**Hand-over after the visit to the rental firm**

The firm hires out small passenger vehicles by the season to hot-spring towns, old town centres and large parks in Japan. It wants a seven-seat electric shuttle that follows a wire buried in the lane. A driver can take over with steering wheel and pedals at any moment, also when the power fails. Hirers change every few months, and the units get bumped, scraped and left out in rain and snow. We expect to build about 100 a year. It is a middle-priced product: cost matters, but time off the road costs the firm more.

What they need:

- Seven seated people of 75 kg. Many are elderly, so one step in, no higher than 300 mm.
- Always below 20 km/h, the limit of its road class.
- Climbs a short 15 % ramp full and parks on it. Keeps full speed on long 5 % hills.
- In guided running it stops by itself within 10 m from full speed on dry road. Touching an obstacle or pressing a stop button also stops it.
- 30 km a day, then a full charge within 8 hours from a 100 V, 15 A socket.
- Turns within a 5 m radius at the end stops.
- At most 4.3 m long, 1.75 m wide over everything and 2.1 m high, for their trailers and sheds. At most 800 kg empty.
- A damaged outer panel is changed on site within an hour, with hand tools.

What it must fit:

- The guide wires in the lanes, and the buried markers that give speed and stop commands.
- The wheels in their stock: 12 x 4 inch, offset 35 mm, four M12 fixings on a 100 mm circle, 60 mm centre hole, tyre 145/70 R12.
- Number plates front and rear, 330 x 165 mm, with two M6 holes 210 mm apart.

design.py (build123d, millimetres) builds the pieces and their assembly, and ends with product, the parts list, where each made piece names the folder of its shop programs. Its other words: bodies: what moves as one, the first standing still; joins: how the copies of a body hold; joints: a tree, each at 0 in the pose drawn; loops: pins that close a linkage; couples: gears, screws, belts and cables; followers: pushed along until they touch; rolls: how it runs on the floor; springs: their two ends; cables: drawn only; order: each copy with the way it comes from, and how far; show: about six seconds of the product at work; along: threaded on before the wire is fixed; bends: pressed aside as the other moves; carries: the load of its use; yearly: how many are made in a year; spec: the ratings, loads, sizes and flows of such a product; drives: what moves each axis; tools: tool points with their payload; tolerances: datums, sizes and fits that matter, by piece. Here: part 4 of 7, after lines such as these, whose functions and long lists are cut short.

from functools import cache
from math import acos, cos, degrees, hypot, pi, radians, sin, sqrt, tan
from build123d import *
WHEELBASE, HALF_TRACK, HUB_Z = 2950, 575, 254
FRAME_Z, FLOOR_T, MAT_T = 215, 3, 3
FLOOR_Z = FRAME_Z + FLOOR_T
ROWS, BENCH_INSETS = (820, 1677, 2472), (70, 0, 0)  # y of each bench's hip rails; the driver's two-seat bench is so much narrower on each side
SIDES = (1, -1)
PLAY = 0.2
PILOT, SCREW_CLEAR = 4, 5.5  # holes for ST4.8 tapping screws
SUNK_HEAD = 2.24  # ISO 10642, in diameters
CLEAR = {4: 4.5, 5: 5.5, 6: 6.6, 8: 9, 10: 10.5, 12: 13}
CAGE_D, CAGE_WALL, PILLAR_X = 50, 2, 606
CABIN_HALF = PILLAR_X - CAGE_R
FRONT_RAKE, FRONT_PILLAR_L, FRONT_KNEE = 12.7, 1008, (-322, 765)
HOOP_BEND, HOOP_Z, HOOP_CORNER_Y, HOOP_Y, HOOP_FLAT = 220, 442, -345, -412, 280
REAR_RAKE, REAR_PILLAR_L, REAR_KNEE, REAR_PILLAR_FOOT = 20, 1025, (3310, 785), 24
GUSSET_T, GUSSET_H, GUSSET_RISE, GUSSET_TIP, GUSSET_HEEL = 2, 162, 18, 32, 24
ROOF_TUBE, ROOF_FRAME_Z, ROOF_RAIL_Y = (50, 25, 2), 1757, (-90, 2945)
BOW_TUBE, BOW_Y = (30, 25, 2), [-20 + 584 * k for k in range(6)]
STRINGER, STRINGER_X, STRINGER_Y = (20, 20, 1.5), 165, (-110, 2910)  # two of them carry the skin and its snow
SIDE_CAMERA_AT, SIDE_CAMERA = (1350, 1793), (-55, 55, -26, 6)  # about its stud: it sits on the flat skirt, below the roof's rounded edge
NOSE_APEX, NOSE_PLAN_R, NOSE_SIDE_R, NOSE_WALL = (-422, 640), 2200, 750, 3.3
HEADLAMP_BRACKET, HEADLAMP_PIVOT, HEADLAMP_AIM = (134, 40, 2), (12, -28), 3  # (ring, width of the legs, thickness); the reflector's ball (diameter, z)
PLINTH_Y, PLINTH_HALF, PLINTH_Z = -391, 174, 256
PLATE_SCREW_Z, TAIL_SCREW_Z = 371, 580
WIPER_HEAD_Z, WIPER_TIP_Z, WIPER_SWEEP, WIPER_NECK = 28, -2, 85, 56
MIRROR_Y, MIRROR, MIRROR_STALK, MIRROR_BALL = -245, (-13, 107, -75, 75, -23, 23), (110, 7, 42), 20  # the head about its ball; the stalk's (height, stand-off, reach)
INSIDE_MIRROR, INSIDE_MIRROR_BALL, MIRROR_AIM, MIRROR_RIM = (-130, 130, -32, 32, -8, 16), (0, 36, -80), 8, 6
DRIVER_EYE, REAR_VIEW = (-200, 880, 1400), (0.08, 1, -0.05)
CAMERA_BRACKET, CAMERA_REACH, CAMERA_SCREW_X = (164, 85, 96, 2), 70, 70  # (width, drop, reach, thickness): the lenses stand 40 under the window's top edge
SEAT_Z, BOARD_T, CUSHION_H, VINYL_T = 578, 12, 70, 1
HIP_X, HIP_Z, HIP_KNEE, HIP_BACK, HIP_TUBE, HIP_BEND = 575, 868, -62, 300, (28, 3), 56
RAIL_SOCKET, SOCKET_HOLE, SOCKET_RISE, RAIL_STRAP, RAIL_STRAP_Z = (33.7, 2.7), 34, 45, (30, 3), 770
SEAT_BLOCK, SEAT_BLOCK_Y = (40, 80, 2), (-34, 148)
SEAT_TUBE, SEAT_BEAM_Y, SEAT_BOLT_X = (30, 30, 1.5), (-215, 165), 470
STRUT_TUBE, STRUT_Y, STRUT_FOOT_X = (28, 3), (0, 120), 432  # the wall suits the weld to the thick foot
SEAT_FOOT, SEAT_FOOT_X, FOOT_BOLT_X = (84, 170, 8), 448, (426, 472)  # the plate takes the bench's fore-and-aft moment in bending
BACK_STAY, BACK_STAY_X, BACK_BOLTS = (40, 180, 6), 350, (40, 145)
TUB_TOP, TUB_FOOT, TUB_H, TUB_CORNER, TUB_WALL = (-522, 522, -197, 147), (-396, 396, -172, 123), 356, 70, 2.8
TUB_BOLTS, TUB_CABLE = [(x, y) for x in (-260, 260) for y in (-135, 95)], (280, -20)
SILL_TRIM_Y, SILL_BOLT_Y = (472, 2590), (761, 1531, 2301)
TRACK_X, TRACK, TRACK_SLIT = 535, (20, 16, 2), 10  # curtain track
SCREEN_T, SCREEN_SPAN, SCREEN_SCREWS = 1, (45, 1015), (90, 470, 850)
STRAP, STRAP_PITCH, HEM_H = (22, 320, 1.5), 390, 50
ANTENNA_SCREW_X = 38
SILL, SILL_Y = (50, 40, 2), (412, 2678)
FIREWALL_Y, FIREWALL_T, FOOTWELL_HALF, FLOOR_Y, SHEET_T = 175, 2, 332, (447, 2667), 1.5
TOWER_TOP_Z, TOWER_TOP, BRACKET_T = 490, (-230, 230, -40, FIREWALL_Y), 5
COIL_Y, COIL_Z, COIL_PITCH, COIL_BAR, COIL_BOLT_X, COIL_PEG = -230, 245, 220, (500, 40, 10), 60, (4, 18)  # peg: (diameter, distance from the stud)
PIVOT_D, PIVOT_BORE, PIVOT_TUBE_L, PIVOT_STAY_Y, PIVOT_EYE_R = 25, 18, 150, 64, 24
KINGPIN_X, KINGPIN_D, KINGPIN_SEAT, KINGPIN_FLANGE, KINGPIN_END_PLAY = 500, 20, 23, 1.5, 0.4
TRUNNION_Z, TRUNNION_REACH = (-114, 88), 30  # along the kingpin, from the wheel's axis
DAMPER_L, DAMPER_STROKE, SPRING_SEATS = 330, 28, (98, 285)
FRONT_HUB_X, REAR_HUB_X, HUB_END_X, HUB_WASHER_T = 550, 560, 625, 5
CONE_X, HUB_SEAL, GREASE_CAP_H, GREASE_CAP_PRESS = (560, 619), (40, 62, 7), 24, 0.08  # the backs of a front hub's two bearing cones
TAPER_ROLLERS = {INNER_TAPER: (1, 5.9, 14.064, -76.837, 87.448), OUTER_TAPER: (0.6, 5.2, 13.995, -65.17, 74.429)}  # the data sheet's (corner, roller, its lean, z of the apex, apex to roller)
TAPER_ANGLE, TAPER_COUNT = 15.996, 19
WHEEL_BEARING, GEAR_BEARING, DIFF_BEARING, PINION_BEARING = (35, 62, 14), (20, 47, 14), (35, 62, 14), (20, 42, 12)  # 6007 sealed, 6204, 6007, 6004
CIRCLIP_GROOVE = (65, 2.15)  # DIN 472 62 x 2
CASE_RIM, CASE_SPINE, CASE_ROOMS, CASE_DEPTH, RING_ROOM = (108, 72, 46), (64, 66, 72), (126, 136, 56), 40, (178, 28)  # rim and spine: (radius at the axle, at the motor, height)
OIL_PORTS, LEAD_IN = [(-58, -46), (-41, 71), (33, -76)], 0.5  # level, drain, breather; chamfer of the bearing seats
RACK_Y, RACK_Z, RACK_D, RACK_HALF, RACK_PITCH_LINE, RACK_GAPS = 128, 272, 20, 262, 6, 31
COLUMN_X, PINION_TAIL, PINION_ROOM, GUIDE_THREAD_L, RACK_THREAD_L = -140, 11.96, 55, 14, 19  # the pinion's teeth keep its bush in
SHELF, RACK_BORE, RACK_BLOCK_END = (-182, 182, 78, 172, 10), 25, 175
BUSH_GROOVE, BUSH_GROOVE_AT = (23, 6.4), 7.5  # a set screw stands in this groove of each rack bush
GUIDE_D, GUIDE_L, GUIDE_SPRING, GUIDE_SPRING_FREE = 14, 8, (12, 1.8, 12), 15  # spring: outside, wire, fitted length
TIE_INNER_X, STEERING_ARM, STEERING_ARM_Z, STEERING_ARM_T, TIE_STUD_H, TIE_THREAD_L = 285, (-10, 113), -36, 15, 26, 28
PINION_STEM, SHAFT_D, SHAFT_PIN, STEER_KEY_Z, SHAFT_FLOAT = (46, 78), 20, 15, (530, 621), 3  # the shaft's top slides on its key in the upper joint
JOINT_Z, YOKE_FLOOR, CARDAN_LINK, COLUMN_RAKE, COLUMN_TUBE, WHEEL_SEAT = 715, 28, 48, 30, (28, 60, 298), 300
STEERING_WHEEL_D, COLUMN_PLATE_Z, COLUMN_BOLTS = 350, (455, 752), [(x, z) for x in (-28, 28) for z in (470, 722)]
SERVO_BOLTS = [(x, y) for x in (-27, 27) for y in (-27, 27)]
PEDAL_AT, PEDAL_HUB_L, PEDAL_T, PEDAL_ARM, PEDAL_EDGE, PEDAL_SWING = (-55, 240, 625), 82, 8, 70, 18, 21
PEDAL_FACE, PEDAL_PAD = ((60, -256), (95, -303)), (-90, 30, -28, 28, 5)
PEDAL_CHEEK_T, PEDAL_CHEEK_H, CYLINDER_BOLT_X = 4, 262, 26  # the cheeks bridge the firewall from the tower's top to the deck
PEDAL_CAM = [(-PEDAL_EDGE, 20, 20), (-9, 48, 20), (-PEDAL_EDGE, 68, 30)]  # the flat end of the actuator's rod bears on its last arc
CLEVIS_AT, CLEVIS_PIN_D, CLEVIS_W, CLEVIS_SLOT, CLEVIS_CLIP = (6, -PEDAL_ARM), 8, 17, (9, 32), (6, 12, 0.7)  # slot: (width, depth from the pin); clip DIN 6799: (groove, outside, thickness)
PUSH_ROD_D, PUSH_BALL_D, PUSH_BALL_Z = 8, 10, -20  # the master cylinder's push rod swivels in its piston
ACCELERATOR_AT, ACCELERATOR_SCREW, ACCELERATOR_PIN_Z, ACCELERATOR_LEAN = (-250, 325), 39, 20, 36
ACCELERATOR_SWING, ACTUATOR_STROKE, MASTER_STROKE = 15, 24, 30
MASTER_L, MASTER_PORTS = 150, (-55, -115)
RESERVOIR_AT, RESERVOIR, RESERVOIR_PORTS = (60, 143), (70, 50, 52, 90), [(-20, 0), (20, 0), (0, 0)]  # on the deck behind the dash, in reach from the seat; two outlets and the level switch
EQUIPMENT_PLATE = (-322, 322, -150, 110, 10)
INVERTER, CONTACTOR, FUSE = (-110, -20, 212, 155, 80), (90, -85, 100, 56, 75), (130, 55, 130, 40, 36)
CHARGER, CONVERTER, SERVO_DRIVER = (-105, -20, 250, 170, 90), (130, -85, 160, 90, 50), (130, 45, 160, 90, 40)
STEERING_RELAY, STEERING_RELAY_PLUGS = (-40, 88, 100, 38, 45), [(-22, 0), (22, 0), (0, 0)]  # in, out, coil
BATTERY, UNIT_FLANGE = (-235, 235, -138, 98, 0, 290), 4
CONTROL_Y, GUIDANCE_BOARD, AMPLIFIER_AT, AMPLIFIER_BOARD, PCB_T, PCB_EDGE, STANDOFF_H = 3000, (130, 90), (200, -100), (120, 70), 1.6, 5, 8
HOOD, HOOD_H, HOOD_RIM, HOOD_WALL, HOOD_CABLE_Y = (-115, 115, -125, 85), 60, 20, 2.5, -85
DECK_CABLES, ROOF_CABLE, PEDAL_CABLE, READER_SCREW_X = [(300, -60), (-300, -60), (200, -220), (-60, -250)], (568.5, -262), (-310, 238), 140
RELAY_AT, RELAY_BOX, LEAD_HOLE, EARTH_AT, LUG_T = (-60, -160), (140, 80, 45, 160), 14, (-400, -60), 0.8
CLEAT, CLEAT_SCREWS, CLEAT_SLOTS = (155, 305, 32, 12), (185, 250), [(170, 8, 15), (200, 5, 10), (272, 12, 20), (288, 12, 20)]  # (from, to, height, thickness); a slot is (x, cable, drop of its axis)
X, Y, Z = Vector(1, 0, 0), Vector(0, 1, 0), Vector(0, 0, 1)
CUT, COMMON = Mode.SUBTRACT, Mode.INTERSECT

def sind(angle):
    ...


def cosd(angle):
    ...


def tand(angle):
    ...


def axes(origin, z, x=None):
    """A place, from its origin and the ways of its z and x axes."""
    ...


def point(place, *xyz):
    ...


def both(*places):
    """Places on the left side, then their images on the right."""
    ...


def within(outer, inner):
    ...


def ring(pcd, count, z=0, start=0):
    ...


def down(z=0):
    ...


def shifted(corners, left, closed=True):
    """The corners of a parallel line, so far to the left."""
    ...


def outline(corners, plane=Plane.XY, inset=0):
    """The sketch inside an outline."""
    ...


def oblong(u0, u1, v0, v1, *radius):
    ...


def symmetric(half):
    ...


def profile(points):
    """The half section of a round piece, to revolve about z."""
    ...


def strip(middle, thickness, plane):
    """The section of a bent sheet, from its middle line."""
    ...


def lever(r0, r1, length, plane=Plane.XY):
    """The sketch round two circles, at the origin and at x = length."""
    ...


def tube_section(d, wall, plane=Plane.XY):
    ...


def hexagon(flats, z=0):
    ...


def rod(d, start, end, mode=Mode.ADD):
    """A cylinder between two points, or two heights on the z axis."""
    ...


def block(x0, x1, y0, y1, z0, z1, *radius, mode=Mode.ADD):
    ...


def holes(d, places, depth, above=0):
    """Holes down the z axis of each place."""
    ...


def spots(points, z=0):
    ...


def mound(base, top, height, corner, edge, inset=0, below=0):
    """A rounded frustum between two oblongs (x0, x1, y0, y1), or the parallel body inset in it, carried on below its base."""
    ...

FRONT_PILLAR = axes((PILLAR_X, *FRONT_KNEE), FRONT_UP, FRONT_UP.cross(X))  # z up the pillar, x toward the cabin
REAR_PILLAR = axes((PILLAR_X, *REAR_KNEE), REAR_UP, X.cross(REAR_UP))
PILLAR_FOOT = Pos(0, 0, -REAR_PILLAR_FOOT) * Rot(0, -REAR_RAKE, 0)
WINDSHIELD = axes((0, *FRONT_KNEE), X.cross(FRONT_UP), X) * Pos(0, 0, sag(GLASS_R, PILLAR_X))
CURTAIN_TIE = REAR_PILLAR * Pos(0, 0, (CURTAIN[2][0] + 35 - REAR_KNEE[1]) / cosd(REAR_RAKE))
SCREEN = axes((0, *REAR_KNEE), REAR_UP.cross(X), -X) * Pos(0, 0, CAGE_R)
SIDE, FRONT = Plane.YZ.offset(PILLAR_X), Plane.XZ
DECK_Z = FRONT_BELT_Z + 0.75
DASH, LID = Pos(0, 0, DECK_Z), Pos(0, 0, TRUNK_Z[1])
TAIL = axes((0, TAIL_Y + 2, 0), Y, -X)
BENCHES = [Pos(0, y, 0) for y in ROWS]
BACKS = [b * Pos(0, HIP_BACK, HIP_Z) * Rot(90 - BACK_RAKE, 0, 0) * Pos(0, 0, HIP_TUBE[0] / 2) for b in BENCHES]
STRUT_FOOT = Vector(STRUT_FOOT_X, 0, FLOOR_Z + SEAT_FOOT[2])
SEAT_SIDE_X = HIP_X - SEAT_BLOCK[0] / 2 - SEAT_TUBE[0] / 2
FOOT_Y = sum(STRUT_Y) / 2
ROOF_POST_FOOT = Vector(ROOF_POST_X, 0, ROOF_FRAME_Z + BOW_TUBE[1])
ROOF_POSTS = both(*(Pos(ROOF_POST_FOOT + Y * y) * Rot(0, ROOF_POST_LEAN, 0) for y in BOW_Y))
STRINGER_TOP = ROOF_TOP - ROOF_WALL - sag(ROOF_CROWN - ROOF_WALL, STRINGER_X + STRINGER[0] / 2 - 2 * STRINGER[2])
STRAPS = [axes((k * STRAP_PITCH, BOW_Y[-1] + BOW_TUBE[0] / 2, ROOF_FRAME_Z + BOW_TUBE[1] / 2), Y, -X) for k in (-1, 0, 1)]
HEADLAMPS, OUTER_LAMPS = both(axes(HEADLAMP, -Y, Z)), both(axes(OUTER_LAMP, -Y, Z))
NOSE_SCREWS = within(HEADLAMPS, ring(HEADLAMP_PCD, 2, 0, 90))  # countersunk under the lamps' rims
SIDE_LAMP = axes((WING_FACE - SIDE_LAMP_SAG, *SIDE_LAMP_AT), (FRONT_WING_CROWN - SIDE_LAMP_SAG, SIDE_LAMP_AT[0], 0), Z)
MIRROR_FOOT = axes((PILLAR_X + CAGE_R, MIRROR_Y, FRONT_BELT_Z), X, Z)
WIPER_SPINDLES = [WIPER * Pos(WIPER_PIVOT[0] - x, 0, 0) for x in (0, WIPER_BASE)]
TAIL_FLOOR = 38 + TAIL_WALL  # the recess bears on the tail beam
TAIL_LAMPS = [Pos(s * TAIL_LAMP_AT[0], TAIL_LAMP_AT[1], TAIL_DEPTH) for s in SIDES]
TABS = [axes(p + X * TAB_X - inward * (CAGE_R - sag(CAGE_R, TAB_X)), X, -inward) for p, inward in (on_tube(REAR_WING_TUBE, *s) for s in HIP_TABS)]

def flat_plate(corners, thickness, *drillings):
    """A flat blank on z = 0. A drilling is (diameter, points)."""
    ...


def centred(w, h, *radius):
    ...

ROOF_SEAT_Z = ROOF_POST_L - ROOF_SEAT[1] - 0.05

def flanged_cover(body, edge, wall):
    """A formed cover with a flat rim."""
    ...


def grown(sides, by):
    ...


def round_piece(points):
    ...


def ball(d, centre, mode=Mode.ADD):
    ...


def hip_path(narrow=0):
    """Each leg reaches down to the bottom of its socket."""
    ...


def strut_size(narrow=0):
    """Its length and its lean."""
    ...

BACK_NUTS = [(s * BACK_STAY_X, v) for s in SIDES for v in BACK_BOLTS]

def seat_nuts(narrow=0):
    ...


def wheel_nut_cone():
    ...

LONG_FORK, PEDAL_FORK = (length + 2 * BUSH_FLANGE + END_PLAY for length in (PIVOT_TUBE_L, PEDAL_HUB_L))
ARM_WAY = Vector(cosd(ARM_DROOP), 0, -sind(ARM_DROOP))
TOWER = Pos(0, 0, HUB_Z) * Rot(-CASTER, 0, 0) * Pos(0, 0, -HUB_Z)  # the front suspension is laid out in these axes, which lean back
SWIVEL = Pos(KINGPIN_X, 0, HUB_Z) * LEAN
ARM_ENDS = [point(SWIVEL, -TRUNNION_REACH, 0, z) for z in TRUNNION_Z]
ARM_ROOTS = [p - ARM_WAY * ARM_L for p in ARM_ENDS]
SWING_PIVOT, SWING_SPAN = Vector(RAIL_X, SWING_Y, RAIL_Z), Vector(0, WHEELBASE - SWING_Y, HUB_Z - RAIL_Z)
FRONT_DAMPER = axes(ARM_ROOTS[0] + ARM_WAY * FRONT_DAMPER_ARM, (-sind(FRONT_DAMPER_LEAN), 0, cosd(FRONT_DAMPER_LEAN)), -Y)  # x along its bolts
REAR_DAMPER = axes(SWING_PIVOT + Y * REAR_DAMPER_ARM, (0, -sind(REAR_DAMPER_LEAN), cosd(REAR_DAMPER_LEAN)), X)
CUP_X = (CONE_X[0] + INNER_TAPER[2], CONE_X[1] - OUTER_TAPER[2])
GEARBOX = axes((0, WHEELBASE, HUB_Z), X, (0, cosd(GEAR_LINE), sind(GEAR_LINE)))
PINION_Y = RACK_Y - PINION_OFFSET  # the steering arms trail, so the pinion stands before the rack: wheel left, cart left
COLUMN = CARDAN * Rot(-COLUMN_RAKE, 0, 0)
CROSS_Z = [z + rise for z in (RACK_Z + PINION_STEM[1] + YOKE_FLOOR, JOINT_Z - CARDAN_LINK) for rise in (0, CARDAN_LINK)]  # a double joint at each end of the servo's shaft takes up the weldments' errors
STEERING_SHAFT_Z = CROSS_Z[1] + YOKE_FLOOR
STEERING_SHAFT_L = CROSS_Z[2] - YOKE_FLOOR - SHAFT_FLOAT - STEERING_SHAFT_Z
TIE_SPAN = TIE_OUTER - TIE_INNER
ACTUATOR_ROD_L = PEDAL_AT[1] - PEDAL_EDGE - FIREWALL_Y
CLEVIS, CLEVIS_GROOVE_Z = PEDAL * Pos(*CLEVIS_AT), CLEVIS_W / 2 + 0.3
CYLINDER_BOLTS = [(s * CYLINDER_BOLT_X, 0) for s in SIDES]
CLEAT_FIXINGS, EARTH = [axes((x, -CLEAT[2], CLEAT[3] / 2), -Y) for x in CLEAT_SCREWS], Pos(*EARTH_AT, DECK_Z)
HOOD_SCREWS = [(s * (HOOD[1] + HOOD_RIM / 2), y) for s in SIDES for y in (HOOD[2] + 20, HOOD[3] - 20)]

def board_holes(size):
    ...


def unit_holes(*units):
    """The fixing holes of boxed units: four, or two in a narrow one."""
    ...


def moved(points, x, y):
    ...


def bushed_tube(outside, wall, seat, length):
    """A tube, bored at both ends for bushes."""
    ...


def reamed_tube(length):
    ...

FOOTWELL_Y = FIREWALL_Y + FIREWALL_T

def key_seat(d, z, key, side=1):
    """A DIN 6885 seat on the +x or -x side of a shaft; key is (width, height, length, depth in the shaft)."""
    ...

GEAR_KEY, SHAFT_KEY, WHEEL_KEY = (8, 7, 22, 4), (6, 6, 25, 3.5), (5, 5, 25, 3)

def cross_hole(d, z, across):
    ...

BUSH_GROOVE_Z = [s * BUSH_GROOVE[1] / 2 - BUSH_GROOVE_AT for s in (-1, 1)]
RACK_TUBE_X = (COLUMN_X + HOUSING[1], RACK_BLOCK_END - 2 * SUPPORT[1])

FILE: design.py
def make_rack_tube():
    half = (RACK_TUBE_X[1] - RACK_TUBE_X[0]) / 2
    end = [(28, half), (RACK_BORE - 0.05, half), (RACK_BORE - 0.05, half + 14.5), (RACK_BORE - 1, half + 15), (22, half + 15)]
    return round_piece(end + [(d, -z) for d, z in end[::-1]])


def make_rack_bush():
    """Its collar is the steering's stop."""
    bore, seat, (far, near) = RACK_D + 0.15, RACK_BORE + 0.08, BUSH_GROOVE_Z
    groove = [(seat, far), (BUSH_GROOVE[0], far), (BUSH_GROOVE[0], near), (seat, near)]
    return round_piece([(bore + 1, -15), (RACK_BORE - 1, -15), (seat, -14), *groove, (seat, 0), (36, 0), (36, 24), (34, 25), (bore + 1, 25), (bore, 24.5), (bore, -14.5)])


def make_rack_guide():
    return round_piece([(0, 0), (GUIDE_D - 1.2, 0), (GUIDE_D - 0.2, 0.5), (GUIDE_D - 0.2, GUIDE_L), (0, GUIDE_L)])


def make_guide_spring():
    d, wire, length = GUIDE_SPRING
    return round_piece(oblong(d - 2 * wire, d, 0, length))


def make_rack_bellows():
    folds = [(30 if k % 2 else 20, 14 + 6.2 * k) for k in range(15)]
    with BuildPart() as bellows:
        revolve(strip([(18.1, 1), (18.1, 11), *folds, (15.1, 105), (15.1, 115)], 1.2, Plane.XZ), Axis.Z)
    return bellows.part


def make_tie_rod_socket():
    centre = TIE_INNER_X - RACK_HALF
    with BuildPart() as socket:
        revolve(profile([(0, -16), (12, -16), (12, 0), (30, 0), (30, centre + 8), (24, centre + 8), (17, centre + 4), (0, centre + 4)]), Axis.Z)
        ball(20.1, Z * centre, CUT)
    return socket.part


def make_tie_rod():
    end = Vector(hypot(TIE_SPAN.X, TIE_SPAN.Y), 0, TIE_SPAN.Z)
    with BuildPart() as tie:
        rod(11, (0, 0, 0), end + Z * 4)
        add(Solid.make_sphere(10, Plane(z_dir=end + Z * 4, origin=(0, 0, 0))))
        rod(17, (end + Z * 4) * 0.55, (end + Z * 4) * 0.88)  # toe adjuster
        rod(30, end - Z * 4, end + Z * 14)
        ball(20.1, end, CUT)
    return tie.part


def make_tie_rod_stud():
    with BuildPart() as stud:
        revolve(profile([(0, -TIE_STUD_H - TIE_THREAD_L), (10, -TIE_STUD_H - TIE_THREAD_L), (10, -TIE_STUD_H), (22, -TIE_STUD_H), (22, 4 - TIE_STUD_H), (11, 9 - TIE_STUD_H), (11, 0), (0, 0)]), Axis.Z)
        ball(20, (0, 0, 0))
    return stud.part


def make_steering_shaft():
    with BuildPart() as shaft:
        rod(SHAFT_D, 0, STEERING_SHAFT_L)
        chamfer(shaft.edges().filter_by(GeomType.CIRCLE), 1)
        for z in STEER_KEY_Z:
            key_seat(SHAFT_D, z - STEERING_SHAFT_Z, SHAFT_KEY)
        holes(6, [axes((0, SHAFT_D / 2, SHAFT_PIN), Y)], SHAFT_D)
    return shaft.part


def make_steering_servo():
    """Worm box, motor and absolute angle sensor."""
    with BuildPart() as servo:
        block(-58, 38, -40, 40, 0, 66, 10)
        rod(76, (-34, -38, 42), (-34, -190, 42))
        rod(60, 66, 82)
        rod(35.1, 0, 82, CUT)
        rod(52.2, 23.9, 44.1, CUT)
        holes(6, within(spots(SERVO_BOLTS), [down()]), 13)
    return servo.part


def make_steering_servo_hub():
    with BuildPart() as hub:
        rod(35, 1, 82)
        rod(52, 24, 44)  # worm wheel
        rod(SHAFT_D + 0.1, 0, 82, CUT)
        block(0, 12.8, -3, 3, 0, 82, mode=CUT)
    return hub.part


def make_cardan_yoke():
    with BuildPart() as yoke:
        for x in (-19, 13):
            extrude(lever(8, 8, 18, Plane((x, 0, 0), x_dir=Z, z_dir=X)), 6)
        revolve(profile([(0, 21), (42, 21), (42, 26), (30, 30), (30, 58), (SHAFT_D + 0.1, 58), (SHAFT_D + 0.1, YOKE_FLOOR), (0, YOKE_FLOOR)]), Axis.Z)
        cross_hole(9.06, 0, 40)
        cross_hole(6, YOKE_FLOOR + SHAFT_PIN, 30)
        block(-3, 3, 0, 12.8, YOKE_FLOOR, 58, mode=CUT)  # DIN 6885 keyway
    return yoke.part


def make_cardan_link():
    with BuildPart() as link:
        for x in (-19, 13):
            extrude(lever(8, 8, CARDAN_LINK, Plane((x, 0, 0), x_dir=Z, z_dir=X)), 6)
        rod(42, 21, CARDAN_LINK - 21)
        for z in (0, CARDAN_LINK):
            cross_hole(9.06, z, 40)
    return link.part


def make_cardan_cross():
    with BuildPart() as cross:
        Box(14, 14, 14)
        for along in (X, Y):
            rod(12, along * -12.9, along * 12.9)
            rod(9, along * -19, along * 19)
    return cross.part

def make_column_shaft():
    nose = WHEEL_SEAT + 29.5
    with BuildPart() as shaft:
        revolve(profile([(0, YOKE_FLOOR), (18, YOKE_FLOOR), (SHAFT_D - 0.04, YOKE_FLOOR + 1), (SHAFT_D - 0.04, WHEEL_SEAT), (15.97, WHEEL_SEAT), (15.97, nose - 0.5), (15, nose),
                         (12, nose), (12, nose + 19), (9.4, nose + 20.3), (0, nose + 20.3)]), Axis.Z)
        key_seat(16, WHEEL_SEAT + 15, WHEEL_KEY)
        cross_hole(6, YOKE_FLOOR + SHAFT_PIN, SHAFT_D)
    return shaft.part


def make_column_tube():
    return bushed_tube(COLUMN_TUBE[0], 3, KINGPIN_SEAT, COLUMN_TUBE[2] - COLUMN_TUBE[1])


def make_column_cheek():
    foot, on_column = FOOTWELL_Y + BRACKET_T, [(p.Y, p.Z, 4) for p in (point(COLUMN, 0, v, s) for v, s in ((14, 210), (-6, 210), (-6, 130)))]
    return flat_plate([(foot, DECK_Z + 10, 4), (foot, COLUMN_PLATE_Z[0] + 10), (foot + 10, COLUMN_PLATE_Z[0] + 10, 4), (foot + 28, 690, 60), *on_column], BRACKET_T)


def make_column_plate():
    return flat_plate(oblong(-38, 38, *COLUMN_PLATE_Z, 5), BRACKET_T, (CLEAR[8], COLUMN_BOLTS))


def make_steering_wheel():
    rim_r, dish = STEERING_WHEEL_D / 2 - 15, 42
    with BuildPart() as wheel:
        revolve(profile([(0, 0), (50, 0), (96, 14, 8), (96, 54, 10), (0, 54)]), Axis.Z)
        for a in (20, 90, 160):
            rod(20, (30 * cosd(a), 30 * sind(a), 30), (rim_r * cosd(a), rim_r * sind(a), dish))
        revolve(profile(oblong(2 * rim_r - 30, STEERING_WHEEL_D, dish - 16, dish + 16, 14.5)), Axis.Z)
        rod(16, 0, 30, CUT)
        rod(40, 30, 55, CUT)
        block(-2.5, 2.5, 0, 10.3, 0, 30, mode=CUT)
    return wheel.part


# ======================================================================== Pedals
PEDAL_CHEEK_LINE = shifted([(PEDAL_FORK / 2, 90), (PEDAL_FORK / 2, PEDAL_CHEEK_T, PEDAL_CHEEK_T), (12, PEDAL_CHEEK_T)], PEDAL_CHEEK_T / 2, False)


def make_pedal_cheek():
    """z = 0 lies on the firewall."""
    t, h, reach = PEDAL_CHEEK_T, PEDAL_CHEEK_H / 2, PEDAL_AT[1] - FOOTWELL_Y
    with BuildPart() as cheek:
        extrude(strip(PEDAL_CHEEK_LINE, t, Plane.XZ), h, both=True)
        extrude(outline(symmetric([(h, 0), (h, 30, 8), (25, reach + 18, 12)]), Plane.YZ), 60, mode=COMMON)
        cross_hole(CLEAR[10], reach, 120)
        holes(CLEAR[8], [Pos(CYLINDER_BOLT_X, s * PEDAL_ARM, t) for s in SIDES], t)
    return cheek.part


def make_brake_pedal():
    top = PEDAL_ARM + 18
    return flat_plate([(-PEDAL_EDGE, top, 6), (12, top, 10), (24, 0, 60), (18, -90, 80), *PEDAL_FACE, (60, -314, 8), (-PEDAL_EDGE, -100, 40), *PEDAL_CAM],
                      PEDAL_T, (PIVOT_D + 0.3, [(0, 0)]), (CLEVIS_PIN_D, [CLEVIS_AT]))


def make_pedal_hub():
    return reamed_tube(PEDAL_HUB_L)


def make_pedal_plate():
    return flat_plate(oblong(*PEDAL_PAD[:4], 10), PEDAL_PAD[4])


def make_pedal_rubber():
    return flat_plate(oblong(*PEDAL_PAD[:4], 10), MAT_T)


def ram_housing(d, length, bore, rod_d):
    block(-38, 38, -22, 22, -12, 0, 14)
    rod(d, -length, -1)
    rod(bore, 15 - length, -4, CUT)
    rod(rod_d, -5, 0, CUT)
    holes(8, spots(CYLINDER_BOLTS), 12)


def make_master_cylinder():
    with BuildPart() as cylinder:
        for z in MASTER_PORTS:
            rod(16, (0, 0, z), (0, 22, z))
            rod(7, (0, 22, z), (0, 34, z))  # inlets from the reservoir
            rod(14, (0, 0, z), (-28, 0, z))  # M10 x 1 ports of the two circuits
        ram_housing(36, MASTER_L, 19.1, PUSH_ROD_D + 4)
        rod(10, -MASTER_L, 11 - MASTER_L, CUT)  # M10 x 1 port of the brake switch
        rod(3, -MASTER_L, 16 - MASTER_L, CUT)
    return cylinder.part


def make_brake_switch():
    with BuildPart() as switch:
        revolve(profile([(0, -9), (10, -9), (10, 0), (20, 0), (20, 26, 2), (0, 26)]), Axis.Z)
        extrude(hexagon(22), 10)
    return switch.part


def make_brake_reservoir():
    with BuildPart() as reservoir:
        add(eared_box(*RESERVOIR))
        for x, y in RESERVOIR_PORTS:
            rod(7, (x, y, -14), (x, y, 0))
    return reservoir.part


def make_reservoir_cap():
    with BuildPart() as cap:
        revolve(profile([(0, 0), (42, 0), (42, 14, 3), (0, 14)]), Axis.Z)
        holes(5, ring(45, 12, 14), 14)
    return cap.part


def make_master_piston():
    with BuildPart() as piston:
        rod(19, -34, -4)
        rod(PUSH_ROD_D + 4, PUSH_BALL_Z + 2.5, 0, CUT)
        ball(PUSH_BALL_D + 0.1, Z * PUSH_BALL_Z, CUT)
    return piston.part


def make_push_rod():
    """Its clevis is screwed on, and locked where the pedal's cam just clears the actuator's rod; drawn as one piece."""
    pin, (gap, depth) = CLEVIS.position.Y - FIREWALL_Y, CLEVIS_SLOT
    with BuildPart() as push_rod:
        ball(PUSH_BALL_D, Z * PUSH_BALL_Z)
        rod(PUSH_ROD_D, PUSH_BALL_Z, pin - depth)
        block(*(s * half for half in (CLEVIS_W / 2, CLEVIS_PIN_D) for s in (-1, 1)), pin - depth - 8, pin + 10, 5)
        block(-gap / 2, gap / 2, -CLEVIS_W, CLEVIS_W, pin - depth, pin + 10, mode=CUT)
        rod(CLEVIS_PIN_D, (-CLEVIS_W, 0, pin), (CLEVIS_W, 0, pin), CUT)
    return push_rod.part


def make_clevis_pin():
    shank, head, (groove, _, t) = CLEVIS_PIN_D - 0.05, -CLEVIS_W / 2, CLEVIS_CLIP
    near, far = CLEVIS_GROOVE_Z, CLEVIS_GROOVE_Z + t + 0.05
    return round_piece([(0, head - 2), (12, head - 2), (12, head), (shank, head), (shank, near), (groove, near), (groove, far), (shank, far), (shank, far + 1.5), (shank - 1, far + 2), (0, far + 2)])


def make_clevis_clip():
    groove, outside, t = CLEVIS_CLIP
    with BuildPart() as clip:
        extrude(tube_section(outside, (outside - groove) / 2), t)
        block(0, outside, -0.425 * groove, 0.425 * groove, 0, t, mode=CUT)
    return clip.part


def make_master_spring():
    return round_piece(oblong(13, 17, 0, 101))


def make_brake_actuator():
    with BuildPart() as actuator:
        rod(48, (-46, 0, -165), (-46, 0, -50))
        block(-72, 24, -26, 26, -190, -160, 22)
        ram_housing(40, 170, 24.1, 14.1)
    return actuator.part


def make_brake_actuator_rod():
    back = -4 - ACTUATOR_STROKE
    return round_piece([(0, back - 30), (24, back - 30), (24, back), (14, back), (14, ACTUATOR_ROD_L, 0.5), (0, ACTUATOR_ROD_L)])


def make_accelerator_base():
    with BuildPart() as base:
        block(-48, 48, -28, 28, 0, 5, 6)
        for x in (-30, 24):
            extrude(lever(10, 12, ACCELERATOR_PIN_Z - 13, Plane((x, 0, ACCELERATOR_PIN_Z), x_dir=-Z, z_dir=X)), 6)
        rod(10, (-30, 0, ACCELERATOR_PIN_Z), (30, 0, ACCELERATOR_PIN_Z))
        holes(CLEAR[5], [Pos(s * ACCELERATOR_SCREW, 0, 5) for s in SIDES], 5)
    return base.part


def make_accelerator_treadle():
    with BuildPart() as treadle:
        extrude(outline(symmetric([(23, 0), (23, 30), (32, 50), (28, 180, 14)]), FRONT), 5, both=True)
        rod(24, (-23.9, 0, 0), (23.9, 0, 0))
        cross_hole(10.1, 0, 50)
    return treadle.part


# ======================================================================== Electrics
def equipment_plate(*units):
    *edge, t = EQUIPMENT_PLATE
    return flat_plate(oblong(*edge, 20), t, (CLEAR[8], TUB_BOLTS), (60, [(s * TUB_CABLE[0], TUB_CABLE[1]) for s in SIDES]), (5, unit_holes(*units)))


def make_charger_plate():
    return equipment_plate(CHARGER, CONVERTER, SERVO_DRIVER, STEERING_RELAY)


def make_power_plate():
    return equipment_plate(INVERTER, CONTACTOR, FUSE)


def boxed_unit(unit, studs=(), plugs=(), fins=0):
    """A cased unit on a flange, with M8 terminals and keyed sockets on top."""
    length, width, height = unit[2:]
    with BuildPart() as case:
        block(-length / 2, length / 2, -width / 2, width / 2, 0, UNIT_FLANGE, 4)
        block(16 - length / 2, length / 2 - 16, 1 - width / 2, width / 2 - 1, 0, height, 6)
        for k in range(fins):
            x = 10 * (k - (fins - 1) / 2)
            block(x - 3, x + 3, -width, width, height - 12, height, mode=CUT)
        for x, y in studs:
            rod(18, (x, y, height), (x, y, height + 6))
            rod(8, (x, y, height), (x, y, height + 18))
        for x, y in plugs:
            block(x - 8, x + 8, y - 18, y + 18, height - 1, height + 18, 3)
        holes(CLEAR[5], spots(unit_holes((0, 0, *unit[2:])), UNIT_FLANGE), UNIT_FLANGE)
    return case.part


INVERTER_STUDS, INVERTER_PLUG = [(70, -50), (70, 50), (-20, 50), (10, 50), (40, 50)], (-70, 0)  # B+, B-, U, V, W
BATTERY_STUDS, BATTERY_PLUG = [(190, 30), (190, -70)], (-190, -20)


def make_inverter():
    return boxed_unit(INVERTER, INVERTER_STUDS, [INVERTER_PLUG])


def make_contactor():
    return boxed_unit(CONTACTOR, [(-22, 0), (22, 0)], [(0, 0)])


def make_main_fuse():
    return boxed_unit(FUSE, [(-31, 0), (31, 0)])


def make_charger():
    return boxed_unit(CHARGER, plugs=[(-92, 0), (92, 0)], fins=15)


def make_converter():
    return boxed_unit(CONVERTER, plugs=[(-50, 0), (50, 0)], fins=7)


def make_servo_driver():
    return boxed_unit(SERVO_DRIVER, plugs=[(-50, 0), (50, 0)], fins=7)


def make_steering_relay():
    return boxed_unit(STEERING_RELAY, plugs=STEERING_RELAY_PLUGS)


def make_battery():
    top = BATTERY[5]
    with BuildPart() as battery:
        block(*BATTERY, 10)
        for x, y in TUB_BOLTS:
            block(*sorted((x * 0.85, x * 1.06)), y - 14, y + 14, 0, EQUIPMENT_PLATE[4], 6)
        for x, y in BATTERY_STUDS:
            rod(24, (x, y, top), (x, y, top + 6))
            rod(8, (x, y, top), (x, y, top + 18))
        block(BATTERY_PLUG[0] - 12, BATTERY_PLUG[0] + 12, BATTERY_PLUG[1] - 25, BATTERY_PLUG[1] + 25, top, top + 18, 3)
        holes(CLEAR[8], spots(TUB_BOLTS, EQUIPMENT_PLATE[4]), EQUIPMENT_PLATE[4])
    return battery.part


def grommet(hole, grip):
    return round_piece([(hole - 4, -2), (hole - 1, -2), (1.05 * hole, 0), (hole, 0), (hole, grip), (hole + 8, grip), (hole + 8, grip + 2), (hole - 4, grip + 2)])


def make_blind_grommet():
    with BuildPart() as plug:
        add(grommet(LEAD_HOLE, FIREWALL_T))
        rod(LEAD_HOLE, FIREWALL_T, FIREWALL_T + 2)
    return plug.part


def make_hoop_sleeve():
    return round_piece([(5, 2), (12, 2), (12, 0), (8, 0), (8, 0.5 - CAGE_D), (5, 0.5 - CAGE_D)])


def make_cable_cleat():
    """Holds cables and the brake pipe under a cross member."""
    start, end, height, t = CLEAT
    with BuildPart() as cleat:
        extrude(outline([(start, 0), (start, -height, 6), (end, -height, 6), (end, 0)]), t)
        for x, d, drop in CLEAT_SLOTS:
            extrude(lever(d / 2 + PLAY, d / 2 + PLAY, height, Plane((x, -drop, 0), x_dir=Y, z_dir=Z)), t, mode=CUT)
        holes(SCREW_CLEAR, CLEAT_FIXINGS, height)
    return cleat.part


def make_earth_lug():
    with BuildPart() as lug:
        extrude(lever(5, 2.5, 12), LUG_T)
        rod(5, (9, 0, 2.7), (20, 0, 2.7))
        rod(5.3, 0, LUG_T, CUT)
    return lug.part


def make_guidance_board():
    return flat_plate(centred(*GUIDANCE_BOARD), PCB_T, (3.2, board_holes(GUIDANCE_BOARD)))


def make_amplifier_board():
    return flat_plate(centred(*AMPLIFIER_BOARD), PCB_T, (3.2, board_holes(AMPLIFIER_BOARD)))


def control_hood_body(inset=0, below=0):
    return mound(HOOD, grown(HOOD, -8), HOOD_H, 22, 10, inset, below)


def make_control_hood():
    with BuildPart() as hood:
        add(flanged_cover(control_hood_body, grown(HOOD, HOOD_RIM), HOOD_WALL))
        holes(SCREW_CLEAR, spots(HOOD_SCREWS, HOOD_WALL), 5)
    return hood.part


def make_coil_bar():
    studs = [(k * COIL_PITCH, 0) for k in (-1, 0, 1)]
    return flat_plate(centred(*COIL_BAR[:2], 10), COIL_BAR[2], (CLEAR[6], [(s * COIL_BOLT_X, 0) for s in SIDES]), (CLEAR[8], studs), (COIL_PEG[0] + PLAY, moved(studs, COIL_PEG[1], 0)))


def make_guide_coil():
    """The winding lies across the cart, clocked by a peg, so its signal falls steadily with the distance from the wire: 50 off, the outer two differ by 22 % of their sum."""
    d, x = COIL_PEG
    with BuildPart() as coil:
        block(-26, 26, -10, 10, 0, 14, 4)
        rod(26, (-30, 0, 14), (30, 0, 14))
        rod(8, -20, 0)
        rod(d, (x, 0, -6), (x, 0, 0))
    return coil.part


def make_horn():
    return round_piece([(0, -16), (8, -16), (8, 0), (30, 0), (40, 14), (82, 16), (82, 30, 5), (0, 30)])


def eared_box(length, width, height, pitch):
    with BuildPart() as case:
        block(-length / 2, length / 2, -width / 2, width / 2, 0, height, 8)
        block(-pitch / 2 - 9, pitch / 2 + 9, -11, 11, 0, 4, 5)
        holes(SCREW_CLEAR, [Pos(s * pitch / 2, 0, 4) for s in SIDES], 4)
    return case.part


def make_relay_box():
    return eared_box(*RELAY_BOX)


def make_mains_inlet():
    return round_piece([(0, -40), (20, -40), (20, -16), (22, -16), (22, 0), (36, 0), (36, 18, 3), (0, 18)])


def make_marker_reader():
    return eared_box(2 * READER_SCREW_X - 30, 130, 40, 2 * READER_SCREW_X)


def make_stereo_camera():
    with BuildPart() as camera:
        add(eared_box(116, 44, 34, 2 * CAMERA_SCREW_X))
        for s in SIDES:
            rod(20, (s * 38, 20, 20), (s * 38, 34, 20))
    return camera.part


def make_side_camera():
    with BuildPart() as camera:
        add(mound(SIDE_CAMERA, grown(SIDE_CAMERA, -3), 16, 10, 5))
        rod(14, *(Vector(0, sum(SIDE_CAMERA[2:]) / 2, z) for z in (16, 18)))
        rod(8, -18, 0)
    return camera.part


def make_antenna():
    return eared_box(56, 56, 20, 2 * ANTENNA_SCREW_X)


def make_bumper_switch():
    return flat_plate(centred(396, 16, 3), 4)


def make_stop_button():
    return round_piece([(0, -16), (22, -16), (22, 0), (29.5, 0), (29.5, 11, 1), (0, 11)])


def make_stop_button_head():
    return round_piece([(0, 11), (18, 11), (18, 20), (40, 20, 1.5), (40, 39, 9), (0, 39)])


def make_stop_button_contacts():
    with BuildPart() as contacts:
        block(-15, 15, -15, 15, -22, -16, 2)
        block(-10, 10, -19, 19, -47, -22)
    return contacts.part


def make_key_switch():
    with BuildPart() as switch:
        revolve(profile([(0, -40), (20, -40), (20, -16), (22, -16), (22, 0), (29.5, 0), (29.5, 11, 1), (0, 11)]), Axis.Z)
        extrude(outline(oblong(-11, 11, 10, 36, 5), Plane.YZ), 1.5, both=True)
    return switch.part


def make_display():
    with BuildPart() as display:
        block(-75, 75, -32, 32, 0, 14, 8)
        rod(8, -18, 0)
    return display.part


# ======================================================================== Standard parts
HEADS = {5: (8.5, 4), 6: (10, 5), 8: (13, 6), 10: (16, 8), 12: (18, 10)}  # ISO 4762: head, key
NUTS = {5: (8, 4.7, 6.2), 8: (13, 6.8, 9.2), 10: (16, 8.4, 11.4), 12: (18, 10.8, 14.4), 16: (24, 14.8, 19.6)}  # flats, height, height with insert


def screw(d, length, head, key, socket):
    with BuildPart() as part:
        revolve(profile([(0, -length), (d - 1.2, -length), (d, 0.6 - length), (d, 0), *head]), Axis.Z)
        extrude(hexagon(key, head[-1][1]), -socket, mode=CUT)
    return part.part


def cap_screw(d, length):
    head, key = HEADS[d]
    return screw(d, length, [(head, 0), (head, 0.9 * d), (head - 0.18 * d, d), (0, d)], key, 0.55 * d)


def button_screw(d, length):
    return screw(d, length, [(1.75 * d, 0), (1.75 * d, 0.08 * d), (1.58 * d, 0.22 * d), (0.75 * d, 0.55 * d), (0, 0.55 * d)], {5: 3, 6: 4, 8: 5}[d] * 0.9, 0.33 * d)


def countersunk_head(d):
    """ISO 10642, 90 degrees, with its top on z = 0."""
    height = (SUNK_HEAD - 1) * d / 2
    return Solid.make_cone(d / 2, d / 2 + height, height, Plane.XY.offset(-height))


def countersunk_screw(d, length):
    with BuildPart() as part:
        rod(d, -length, 0)
        add(countersunk_head(d))
        extrude(hexagon(0.625 * d), -0.45 * d, mode=CUT)
    return part.part


def tapping_screw(d, length):
    with BuildPart() as part:
        revolve(profile([(0, -length), (0.2 * d, -length), (d, 0.8 * d - length), (d, 0), (1.9 * d, 0), (1.9 * d, 0.48 * d), (1.27 * d, 0.83 * d), (0, 0.83 * d)]), Axis.Z)
        for u, v in ((0.45 * d, 0.1 * d), (0.1 * d, 0.45 * d)):
            block(-u, u, -v, v, 0.38 * d, d, mode=CUT)
    return part.part


def nut(d, insert=False, flats=None, height=None):
    flats, height = flats or NUTS[d][0], height or NUTS[d][1]
    with BuildPart() as part:
        extrude(hexagon(flats), height)
        if insert:
            add(Solid.make_cone(0.47 * flats, 0.4 * flats, NUTS[d][2] - height, Plane.XY.offset(height)))
        rod(d, 0, 2 * d, CUT)
    return part.part


def washer(bore, outside, thickness):
    return round_piece(oblong(bore, outside, 0, thickness))


def bearing_ring(size, outer):
    """The outer ring carries the ball row and the seals."""
    bore, outside, width = size
    between, land = bore + 0.32 * (outside - bore), outside - 0.25 * (outside - bore)
    race = lambda d, half: [(d, width / 2 - half), (d - 1.2, width / 2 - half), (d - 1.2, width / 2 + half), (d, width / 2 + half)]
    if not outer:
        return round_piece([(bore, 0), (between, 0), *race(between, 1.5), (between, width), (bore, width)])
    return round_piece([(between + 0.06, 0.3), (land, 0.3), (land, 0), (outside, 0), (outside, width), (land, width), (land, width - 0.3), (between + 0.06, width - 0.3), *race(between + 0.06, 1.48)[::-1]])


def taper_cup(size):
    """Its back lies on z = 0."""
    (_, outside, _, width), (corner, _, _, apex, _) = size, TAPER_ROLLERS[size]
    race = lambda z: 0.08 + 2 * (z - apex) * tand(TAPER_ANGLE)
    return round_piece([(race(0), 0), (outside, 0, corner), (outside, width), (race(width), width)])


def taper_cone(size):
    """With its rollers and cage."""
    (bore, outside, width, _), (corner, roller, lean, apex, reach) = size, TAPER_ROLLERS[size]
    half, length, low, high = TAPER_ANGLE - lean, 0.68 * width, 0.13 * width, 0.81 * width
    small, big = (0.1 + 2 * (z - apex) * tand(lean - half) for z in (low, high))
    cage, flare = (bore + outside) / 4 + 0.2 * roller, 0.41 * width * tand(lean)
    with BuildPart() as cone:
        with Locations((0, 0, (low + high) / 2)):
            for r, mode in ((cage, Mode.ADD), (cage - 0.12 * roller, CUT)):
                Cone(r - flare, r + flare, 0.82 * width, mode=mode)
        with Locations([Rot(0, 0, 360 * k / TAPER_COUNT) * Pos(0, 0, apex) * Rot(0, lean, 0) * Pos(0, 0, reach) for k in range(TAPER_COUNT)]):
            Cone((reach - length / 2) * tand(half), (reach + length / 2) * tand(half), length)
        lip, rib = small + 0.24 * roller, big + 0.7 * roller
        revolve(profile([(bore, 0), (lip, 0), (lip, low), (small, low), (big, high), (rib, high), (rib, width), (bore, width, corner)]), Axis.Z)
    return cone.part


def flanged_bush(bore, outside, length, flange, thickness):
    return round_piece([(bore, thickness), (flange, thickness), (flange, 0), (outside, 0), (outside, thickness - length + 0.8), (outside - 0.9, thickness - length), (bore, thickness - length)])


def shaft_seal(bore, outside, width):
    return round_piece([(outside, 0), (outside, width), (bore + 2, width), (bore, 2), (bore + 2, 1), (bore + 4, 2), (bore + 4, width - 2), (outside - 4, width - 2), (outside - 4, 0)])


def parallel_key(key):
    with BuildPart() as part:
        with BuildSketch():
            SlotOverall(key[2], key[0])
        extrude(amount=key[1])
    return part.part


def spring_pin(d, length):
    with BuildPart() as pin:
        extrude(tube_section(d, d / 5), length / 2, both=True)
        block(0, d, -0.4, 0.4, -length, length, mode=CUT)
    return pin.part


def make_circlip():
    with BuildPart() as clip:
        extrude(tube_section(CIRCLIP_GROOVE[0], 5.5), 2)
        block(0, CIRCLIP_GROOVE[0], -5, 5, 0, 2, mode=CUT)
    return clip.part


def set_screw(d, length, socket):
    with BuildPart() as part:
        revolve(profile([(0, -length), (d - 1.2, -length), (d, 0.6 - length), (d, 0), (0, 0)]), Axis.Z)
        extrude(hexagon(d / 2), -socket, mode=CUT)
    return part.part


def make_breather():
    with BuildPart() as part:
        revolve(profile([(0, -14), (8.8, -14), (10, -13.4), (10, 9), (15, 9), (15, 18, 2), (0, 18)]), Axis.Z)
        extrude(hexagon(14), 6)
    return part.part


def make_wheel_nut():
    """Its cone of 60 degrees seats in the wheel."""
    with BuildPart() as part:
        extrude(hexagon(19), 12)
        add(wheel_nut_cone())
        rod(12, -5, 12, CUT)
    return part.part


def make_standoff():
    return round_piece([(3, -0.4), (5, -0.4), (5, 0), (4.27, 0), (4.27, STANDOFF_H), (3, STANDOFF_H)])


def make_dowel():
    return round_piece([(0, 0), (7, 0), (8, 0.8), (8, 19.2), (7, 20), (0, 20)])


def make_floor_rivet():
    return round_piece([(3, -10.8), (5.2, -10.8), (7, -8), (7, -6), (4.8, -6), (4.8, 0), (10, 0), (10, 0.7), (3, 2)])


# ======================================================================== Where the copies go
HERE = [Location()]
SEAT_PADS, BACK_PADS = within(BENCHES, [Pos(0, 0, SEAT_Z + BOARD_T)]), within(BACKS, [Pos(0, 0, BACK_STAY[2] + BOARD_T)])


def lengthwise(x, y, z):
    return axes((x, y, z), Y, -X)


def crosswise(x, y, z):
    return axes((x, y, z), X, Y)


def corners_at(x, axles=(0, WHEELBASE)):
    """Places on the wheel axes, z outward and x forward: front left, front right, rear left, rear right."""
    return [axes((s * x, y, HUB_Z), X * s, -Y) for y in axles for s in SIDES]


def on_benches(places):
    """Places in each bench."""
    return [bench * at for bench, narrow in zip(BENCHES, BENCH_INSETS) for at in places(narrow)]


def aimed(ball_at, side):
    """A mirror's head, turned so that the driver sees the road behind."""
    normal = (Vector(DRIVER_EYE) - ball_at).normalized() + Vector(side * REAR_VIEW[0], *REAR_VIEW[1:]).normalized()
    return axes(ball_at, normal, normal.cross(Z) * (side or 1))


def rail_strap(narrow):
    knee, top = hip_path(narrow)[1:3]
    return both(axes(knee + (top - knee) * ((RAIL_STRAP_Z - knee.Z) / (top.Z - knee.Z)), top - knee))


INSIDE_MIRROR_FOOT = Pos(0, BOW_Y[0], ROOF_FRAME_Z)
MIRROR_HEADS = [aimed(point(at, MIRROR_STALK[0], 0, MIRROR_STALK[2]), s) for at, s in zip(both(MIRROR_FOOT), SIDES)]
INSIDE_MIRROR_HEAD = aimed(point(INSIDE_MIRROR_FOOT, *INSIDE_MIRROR_BALL), 0)
REFLECTORS = within(HEADLAMPS, [Pos(0, 0, HEADLAMP_PIVOT[1])])
CAMERA_MOUNT = Pos(0, BOW_Y[0] - BOW_TUBE[0] / 2, ROOF_FRAME_Z)
SEAT_NUTS = on_benches(lambda narrow: spots(seat_nuts(narrow), SEAT_Z))
BENCH_PLACES = {  # the front bench has narrower pieces of these kinds
    "Hip rail": BENCHES, "Pedestal": within(BENCHES, [Pos(0, 0, FLOOR_Z + TUB_H) * Rot(0, 180, 0)]),
    "Seat strut": on_benches(lambda narrow: both(*(Pos(STRUT_FOOT + Y * y) * Rot(0, strut_size(narrow)[1], 0) for y in STRUT_Y))),
    "Seat beam": on_benches(lambda narrow: [crosswise(SEAT_TUBE[0] / 2 + narrow - SEAT_SIDE_X, y, SEAT_Z - SEAT_TUBE[1] / 2) for y in SEAT_BEAM_Y]),
    "Seat board": within(BENCHES, [Pos(0, 0, SEAT_Z)]), "Back board": within(BACKS, [Pos(0, 0, BACK_STAY[2])]),
    "Seat cushion": SEAT_PADS, "Seat cover": SEAT_PADS, "Back cushion": BACK_PADS, "Back cover": BACK_PADS,
}

PLACES = {
    **{f"Front {name.lower()}": places[:len(places) // len(ROWS)] for name, places in BENCH_PLACES.items()},
    **{name: places[len(places) // len(ROWS):] for name, places in BENCH_PLACES.items()},
    "Front hoop": HERE,
    "Rear pillar": both(REAR_PILLAR), "Pillar cap": both(REAR_PILLAR * PILLAR_FOOT * down()),
    "Left front wing tube": HERE, "Right front wing tube": HERE, "Left rear wing tube": HERE, "Right rear wing tube": HERE,
    "Front gusset": both(FRONT_PILLAR * Pos(0, 0, FRONT_PILLAR_L + GUSSET_RISE)),
    "Rear gusset": both(REAR_PILLAR * Pos(0, 0, REAR_PILLAR_L + GUSSET_RISE)),
    "Roof rail": [lengthwise(s * PILLAR_X, ROOF_RAIL_Y[0], ROOF_FRAME_Z + ROOF_TUBE[1] / 2) for s in SIDES],
    "Front bow": [crosswise(GUSSET_T - CABIN_HALF, BOW_Y[0], ROOF_FRAME_Z + BOW_TUBE[1] / 2)],
    "Roof bow": [crosswise(-CABIN_HALF, y, ROOF_FRAME_Z + BOW_TUBE[1] / 2) for y in BOW_Y[1:-1]],
    "Rear bow": [crosswise(GUSSET_T - CABIN_HALF, BOW_Y[-1], ROOF_FRAME_Z + BOW_TUBE[1] / 2)],
    "Roof post": ROOF_POSTS, "Roof seat": within(ROOF_POSTS, [Pos(0, 0, ROOF_SEAT_Z)]), "Camera bracket": [CAMERA_MOUNT],
    "Roof stringer": [lengthwise(s * STRINGER_X, STRINGER_Y[0], STRINGER_TOP - STRINGER[1] / 2) for s in SIDES],
    "Stringer post": [axes((s * STRINGER_X, y + 1.5, ROOF_POST_FOOT.Z), -Y, X) for s in SIDES for y in BOW_Y],
    "Panel tab": both(*TABS),
    "Roof": HERE,
    "Left front wing": HERE, "Right front wing": HERE, "Left rear wing": HERE, "Right rear wing": HERE, "Left hip panel": HERE, "Right hip panel": HERE,
    "Nose panel": HERE, "Bumper": HERE,
    "Bumper pad": [axes((0, HOOP_Y, HOOP_Z), -Y, X)],
    "Tail panel": [TAIL], "Dash": [DASH], "Trunk lid": [LID],
    "Number plate": [axes((0, PLINTH_Y, PLATE_SCREW_Z), -Y, X), TAIL * Pos(0, TAIL_SCREW_Z, TAIL_FLOOR)],
    "Sill trim": [axes((s * PILLAR_X, sum(SILL_TRIM_Y) / 2, FRAME_Z), -Y * s, X * s) for s in SIDES],
    "Curtain hook": both(*(Pos(PILLAR_X, y, FRAME_Z - SILL[1]) for y in SILL_BOLT_Y)),
    "Windshield frame": [WINDSHIELD], "Glazing bead": [WINDSHIELD], "Windshield": [WINDSHIELD],
    "Rear screen": [SCREEN],
    "Screen hem": [SCREEN * Pos(0, SCREEN_SPAN[1] - HEM_H / 2, -STRAP[2])],
    "Screen strap": STRAPS,
    "Curtain track": [lengthwise(s * TRACK_X, BOW_Y[0], ROOF_FRAME_Z) for s in SIDES],
    "Curtain head": [Pos(s * TRACK_X, 0, 0) for s in SIDES], "Curtain": [Pos(s * TRACK_X, 0, 0) for s in SIDES],
    "Curtain tie": [CURTAIN_TIE, both(CURTAIN_TIE)[1] * down()],
    "Mirror stalk": both(MIRROR_FOOT), "Mirror head": MIRROR_HEADS, "Mirror glass": within(MIRROR_HEADS, [Pos(0, 0, MIRROR[5])]),
    "Inside mirror stalk": [INSIDE_MIRROR_FOOT], "Inside mirror": [INSIDE_MIRROR_HEAD], "Inside mirror glass": [INSIDE_MIRROR_HEAD * Pos(0, 0, INSIDE_MIRROR[5])],

    "Headlamp bracket": within(HEADLAMPS, [Pos(0, 0, -NOSE_WALL)]), "Headlamp reflector": REFLECTORS, "Nose screw": NOSE_SCREWS,
    "Headlamp": HEADLAMPS, "Headlamp lens": HEADLAMPS, "Outer lamp": OUTER_LAMPS, "Side lamp": both(SIDE_LAMP), "Tail lamp": within([TAIL], TAIL_LAMPS),
    "Wiper motor": [WIPER_SPINDLES[0]], "Wiper idler": [WIPER_SPINDLES[1]],
    "Wiper spindle": [WIPER_SPINDLES[0]], "Wiper cap": [WIPER_SPINDLES[1] * Pos(0, 0, WIPER_NECK)], "Wiper rubber": [WINDSHIELD], "Wiper arm": [WINDSHIELD], "Wiper link": [WINDSHIELD], "Wiper blade": [WINDSHIELD],
    "Rail socket": on_benches(lambda narrow: both(Pos(hip_path(narrow)[0]))), "Rail strap": on_benches(rail_strap)[2:],
    "Seat foot": within(BENCHES, both(Pos(SEAT_FOOT_X, FOOT_Y, FLOOR_Z))),
    "Seat block": on_benches(lambda narrow: [lengthwise(s * (HIP_X - narrow), SEAT_BLOCK_Y[0], SEAT_Z - SEAT_BLOCK[1] / 2) for s in SIDES]),
    "Tube plug": on_benches(lambda narrow: [axes((s * (HIP_X - narrow), y, SEAT_Z - SEAT_BLOCK[1] / 2), w, X) for s in SIDES for y, w in zip(SEAT_BLOCK_Y, (-Y, Y))]),
    "Seat side": on_benches(lambda narrow: [lengthwise(s * (SEAT_SIDE_X - narrow), SEAT_BEAM_Y[0] - SEAT_TUBE[0] / 2, SEAT_Z - SEAT_TUBE[1] / 2) for s in SIDES]),
    "Back stay": within(BACKS, [Pos(s * BACK_STAY_X, 0, 0) for s in SIDES]),
    "Tee nut": within(SEAT_NUTS, [Pos(0, 0, BOARD_T)]) + within(BACKS, spots(BACK_NUTS, BACK_STAY[2] + BOARD_T)),
    "Tyre": corners_at(HALF_TRACK), "Wheel": corners_at(HALF_TRACK), "Hub cap": corners_at(HALF_TRACK),
}


def pairs(*places):
    """Each place on the left, followed by its image on the right."""
    return [p for at in places for p in both(at)]


def ends(length):
    return [Pos(0, 0, length / 2), down(-length / 2)]


def lifted(places, z):
    return within(places, [Pos(0, 0, z)])


def upright(x, thickness):
    """For a blank drawn in (y, z), centred on x."""
    return axes((x - thickness / 2, 0, 0), X, Y)


def facing(y, z=0):
    """For a blank drawn in (x, z), with its back on y."""
    return axes((0, y, z), -Y, X)


ROOT_PIVOTS, SHORT_PIVOTS = (pairs(*(TOWER * axes(p, -Y, X) for p in points)) for points in (ARM_ROOTS, ARM_ENDS))
SWING_PIVOTS = both(axes(SWING_PIVOT, X, Y))
WISHBONES = pairs(*(TOWER * axes(p, ARM_WAY.cross(Y), ARM_WAY) for p in ARM_ROOTS))
DAMPERS = pairs(TOWER * FRONT_DAMPER, REAR_DAMPER)
LOWER_EYES, UPPER_EYES = (within(DAMPERS, [axes((0, 0, z), X, Y)]) for z in (0, DAMPER_L))
BOLTED_PIVOTS, SWING_BOLTS = SHORT_PIVOTS + LOWER_EYES[:2] + UPPER_EYES, SWING_PIVOTS + LOWER_EYES[2:]
TRUNNIONS = pairs(*(TOWER * SWIVEL * Pos(0, 0, z) for z in TRUNNION_Z))
KINGPINS = both(TOWER * SWIVEL * Pos(0, 0, sum(TRUNNION_Z) / 2))
STEERING_ARMS = both(TOWER * SWIVEL * Pos(0, 0, STEERING_ARM_Z))
FRONT_ONLY, REAR_ONLY = (0,), (WHEELBASE,)
AXLES = corners_at(0, REAR_ONLY)
CASES = both(GEARBOX)
OIL_SEATS = within(CASES[1:], spots(OIL_PORTS, CASE_RIM[2]))
WHEEL_BEARINGS = lifted(AXLES, REAR_HUB_X - WHEEL_BEARING[2])
INNER_TAPERS, OUTER_TAPERS = within(corners_at(CUP_X[0], FRONT_ONLY), [down()]), corners_at(CUP_X[1], FRONT_ONLY)
HUB_WASHERS = corners_at(CONE_X[1], FRONT_ONLY) + lifted(AXLES, HUB_END_X)
CROSSES = [Pos(COLUMN_X, PINION_Y, z) for z in CROSS_Z]
YOKES = [at * axes((0, 0, 0), Z * s, -Y * s) for at, s in zip(CROSSES, (-1, 1, -1))]
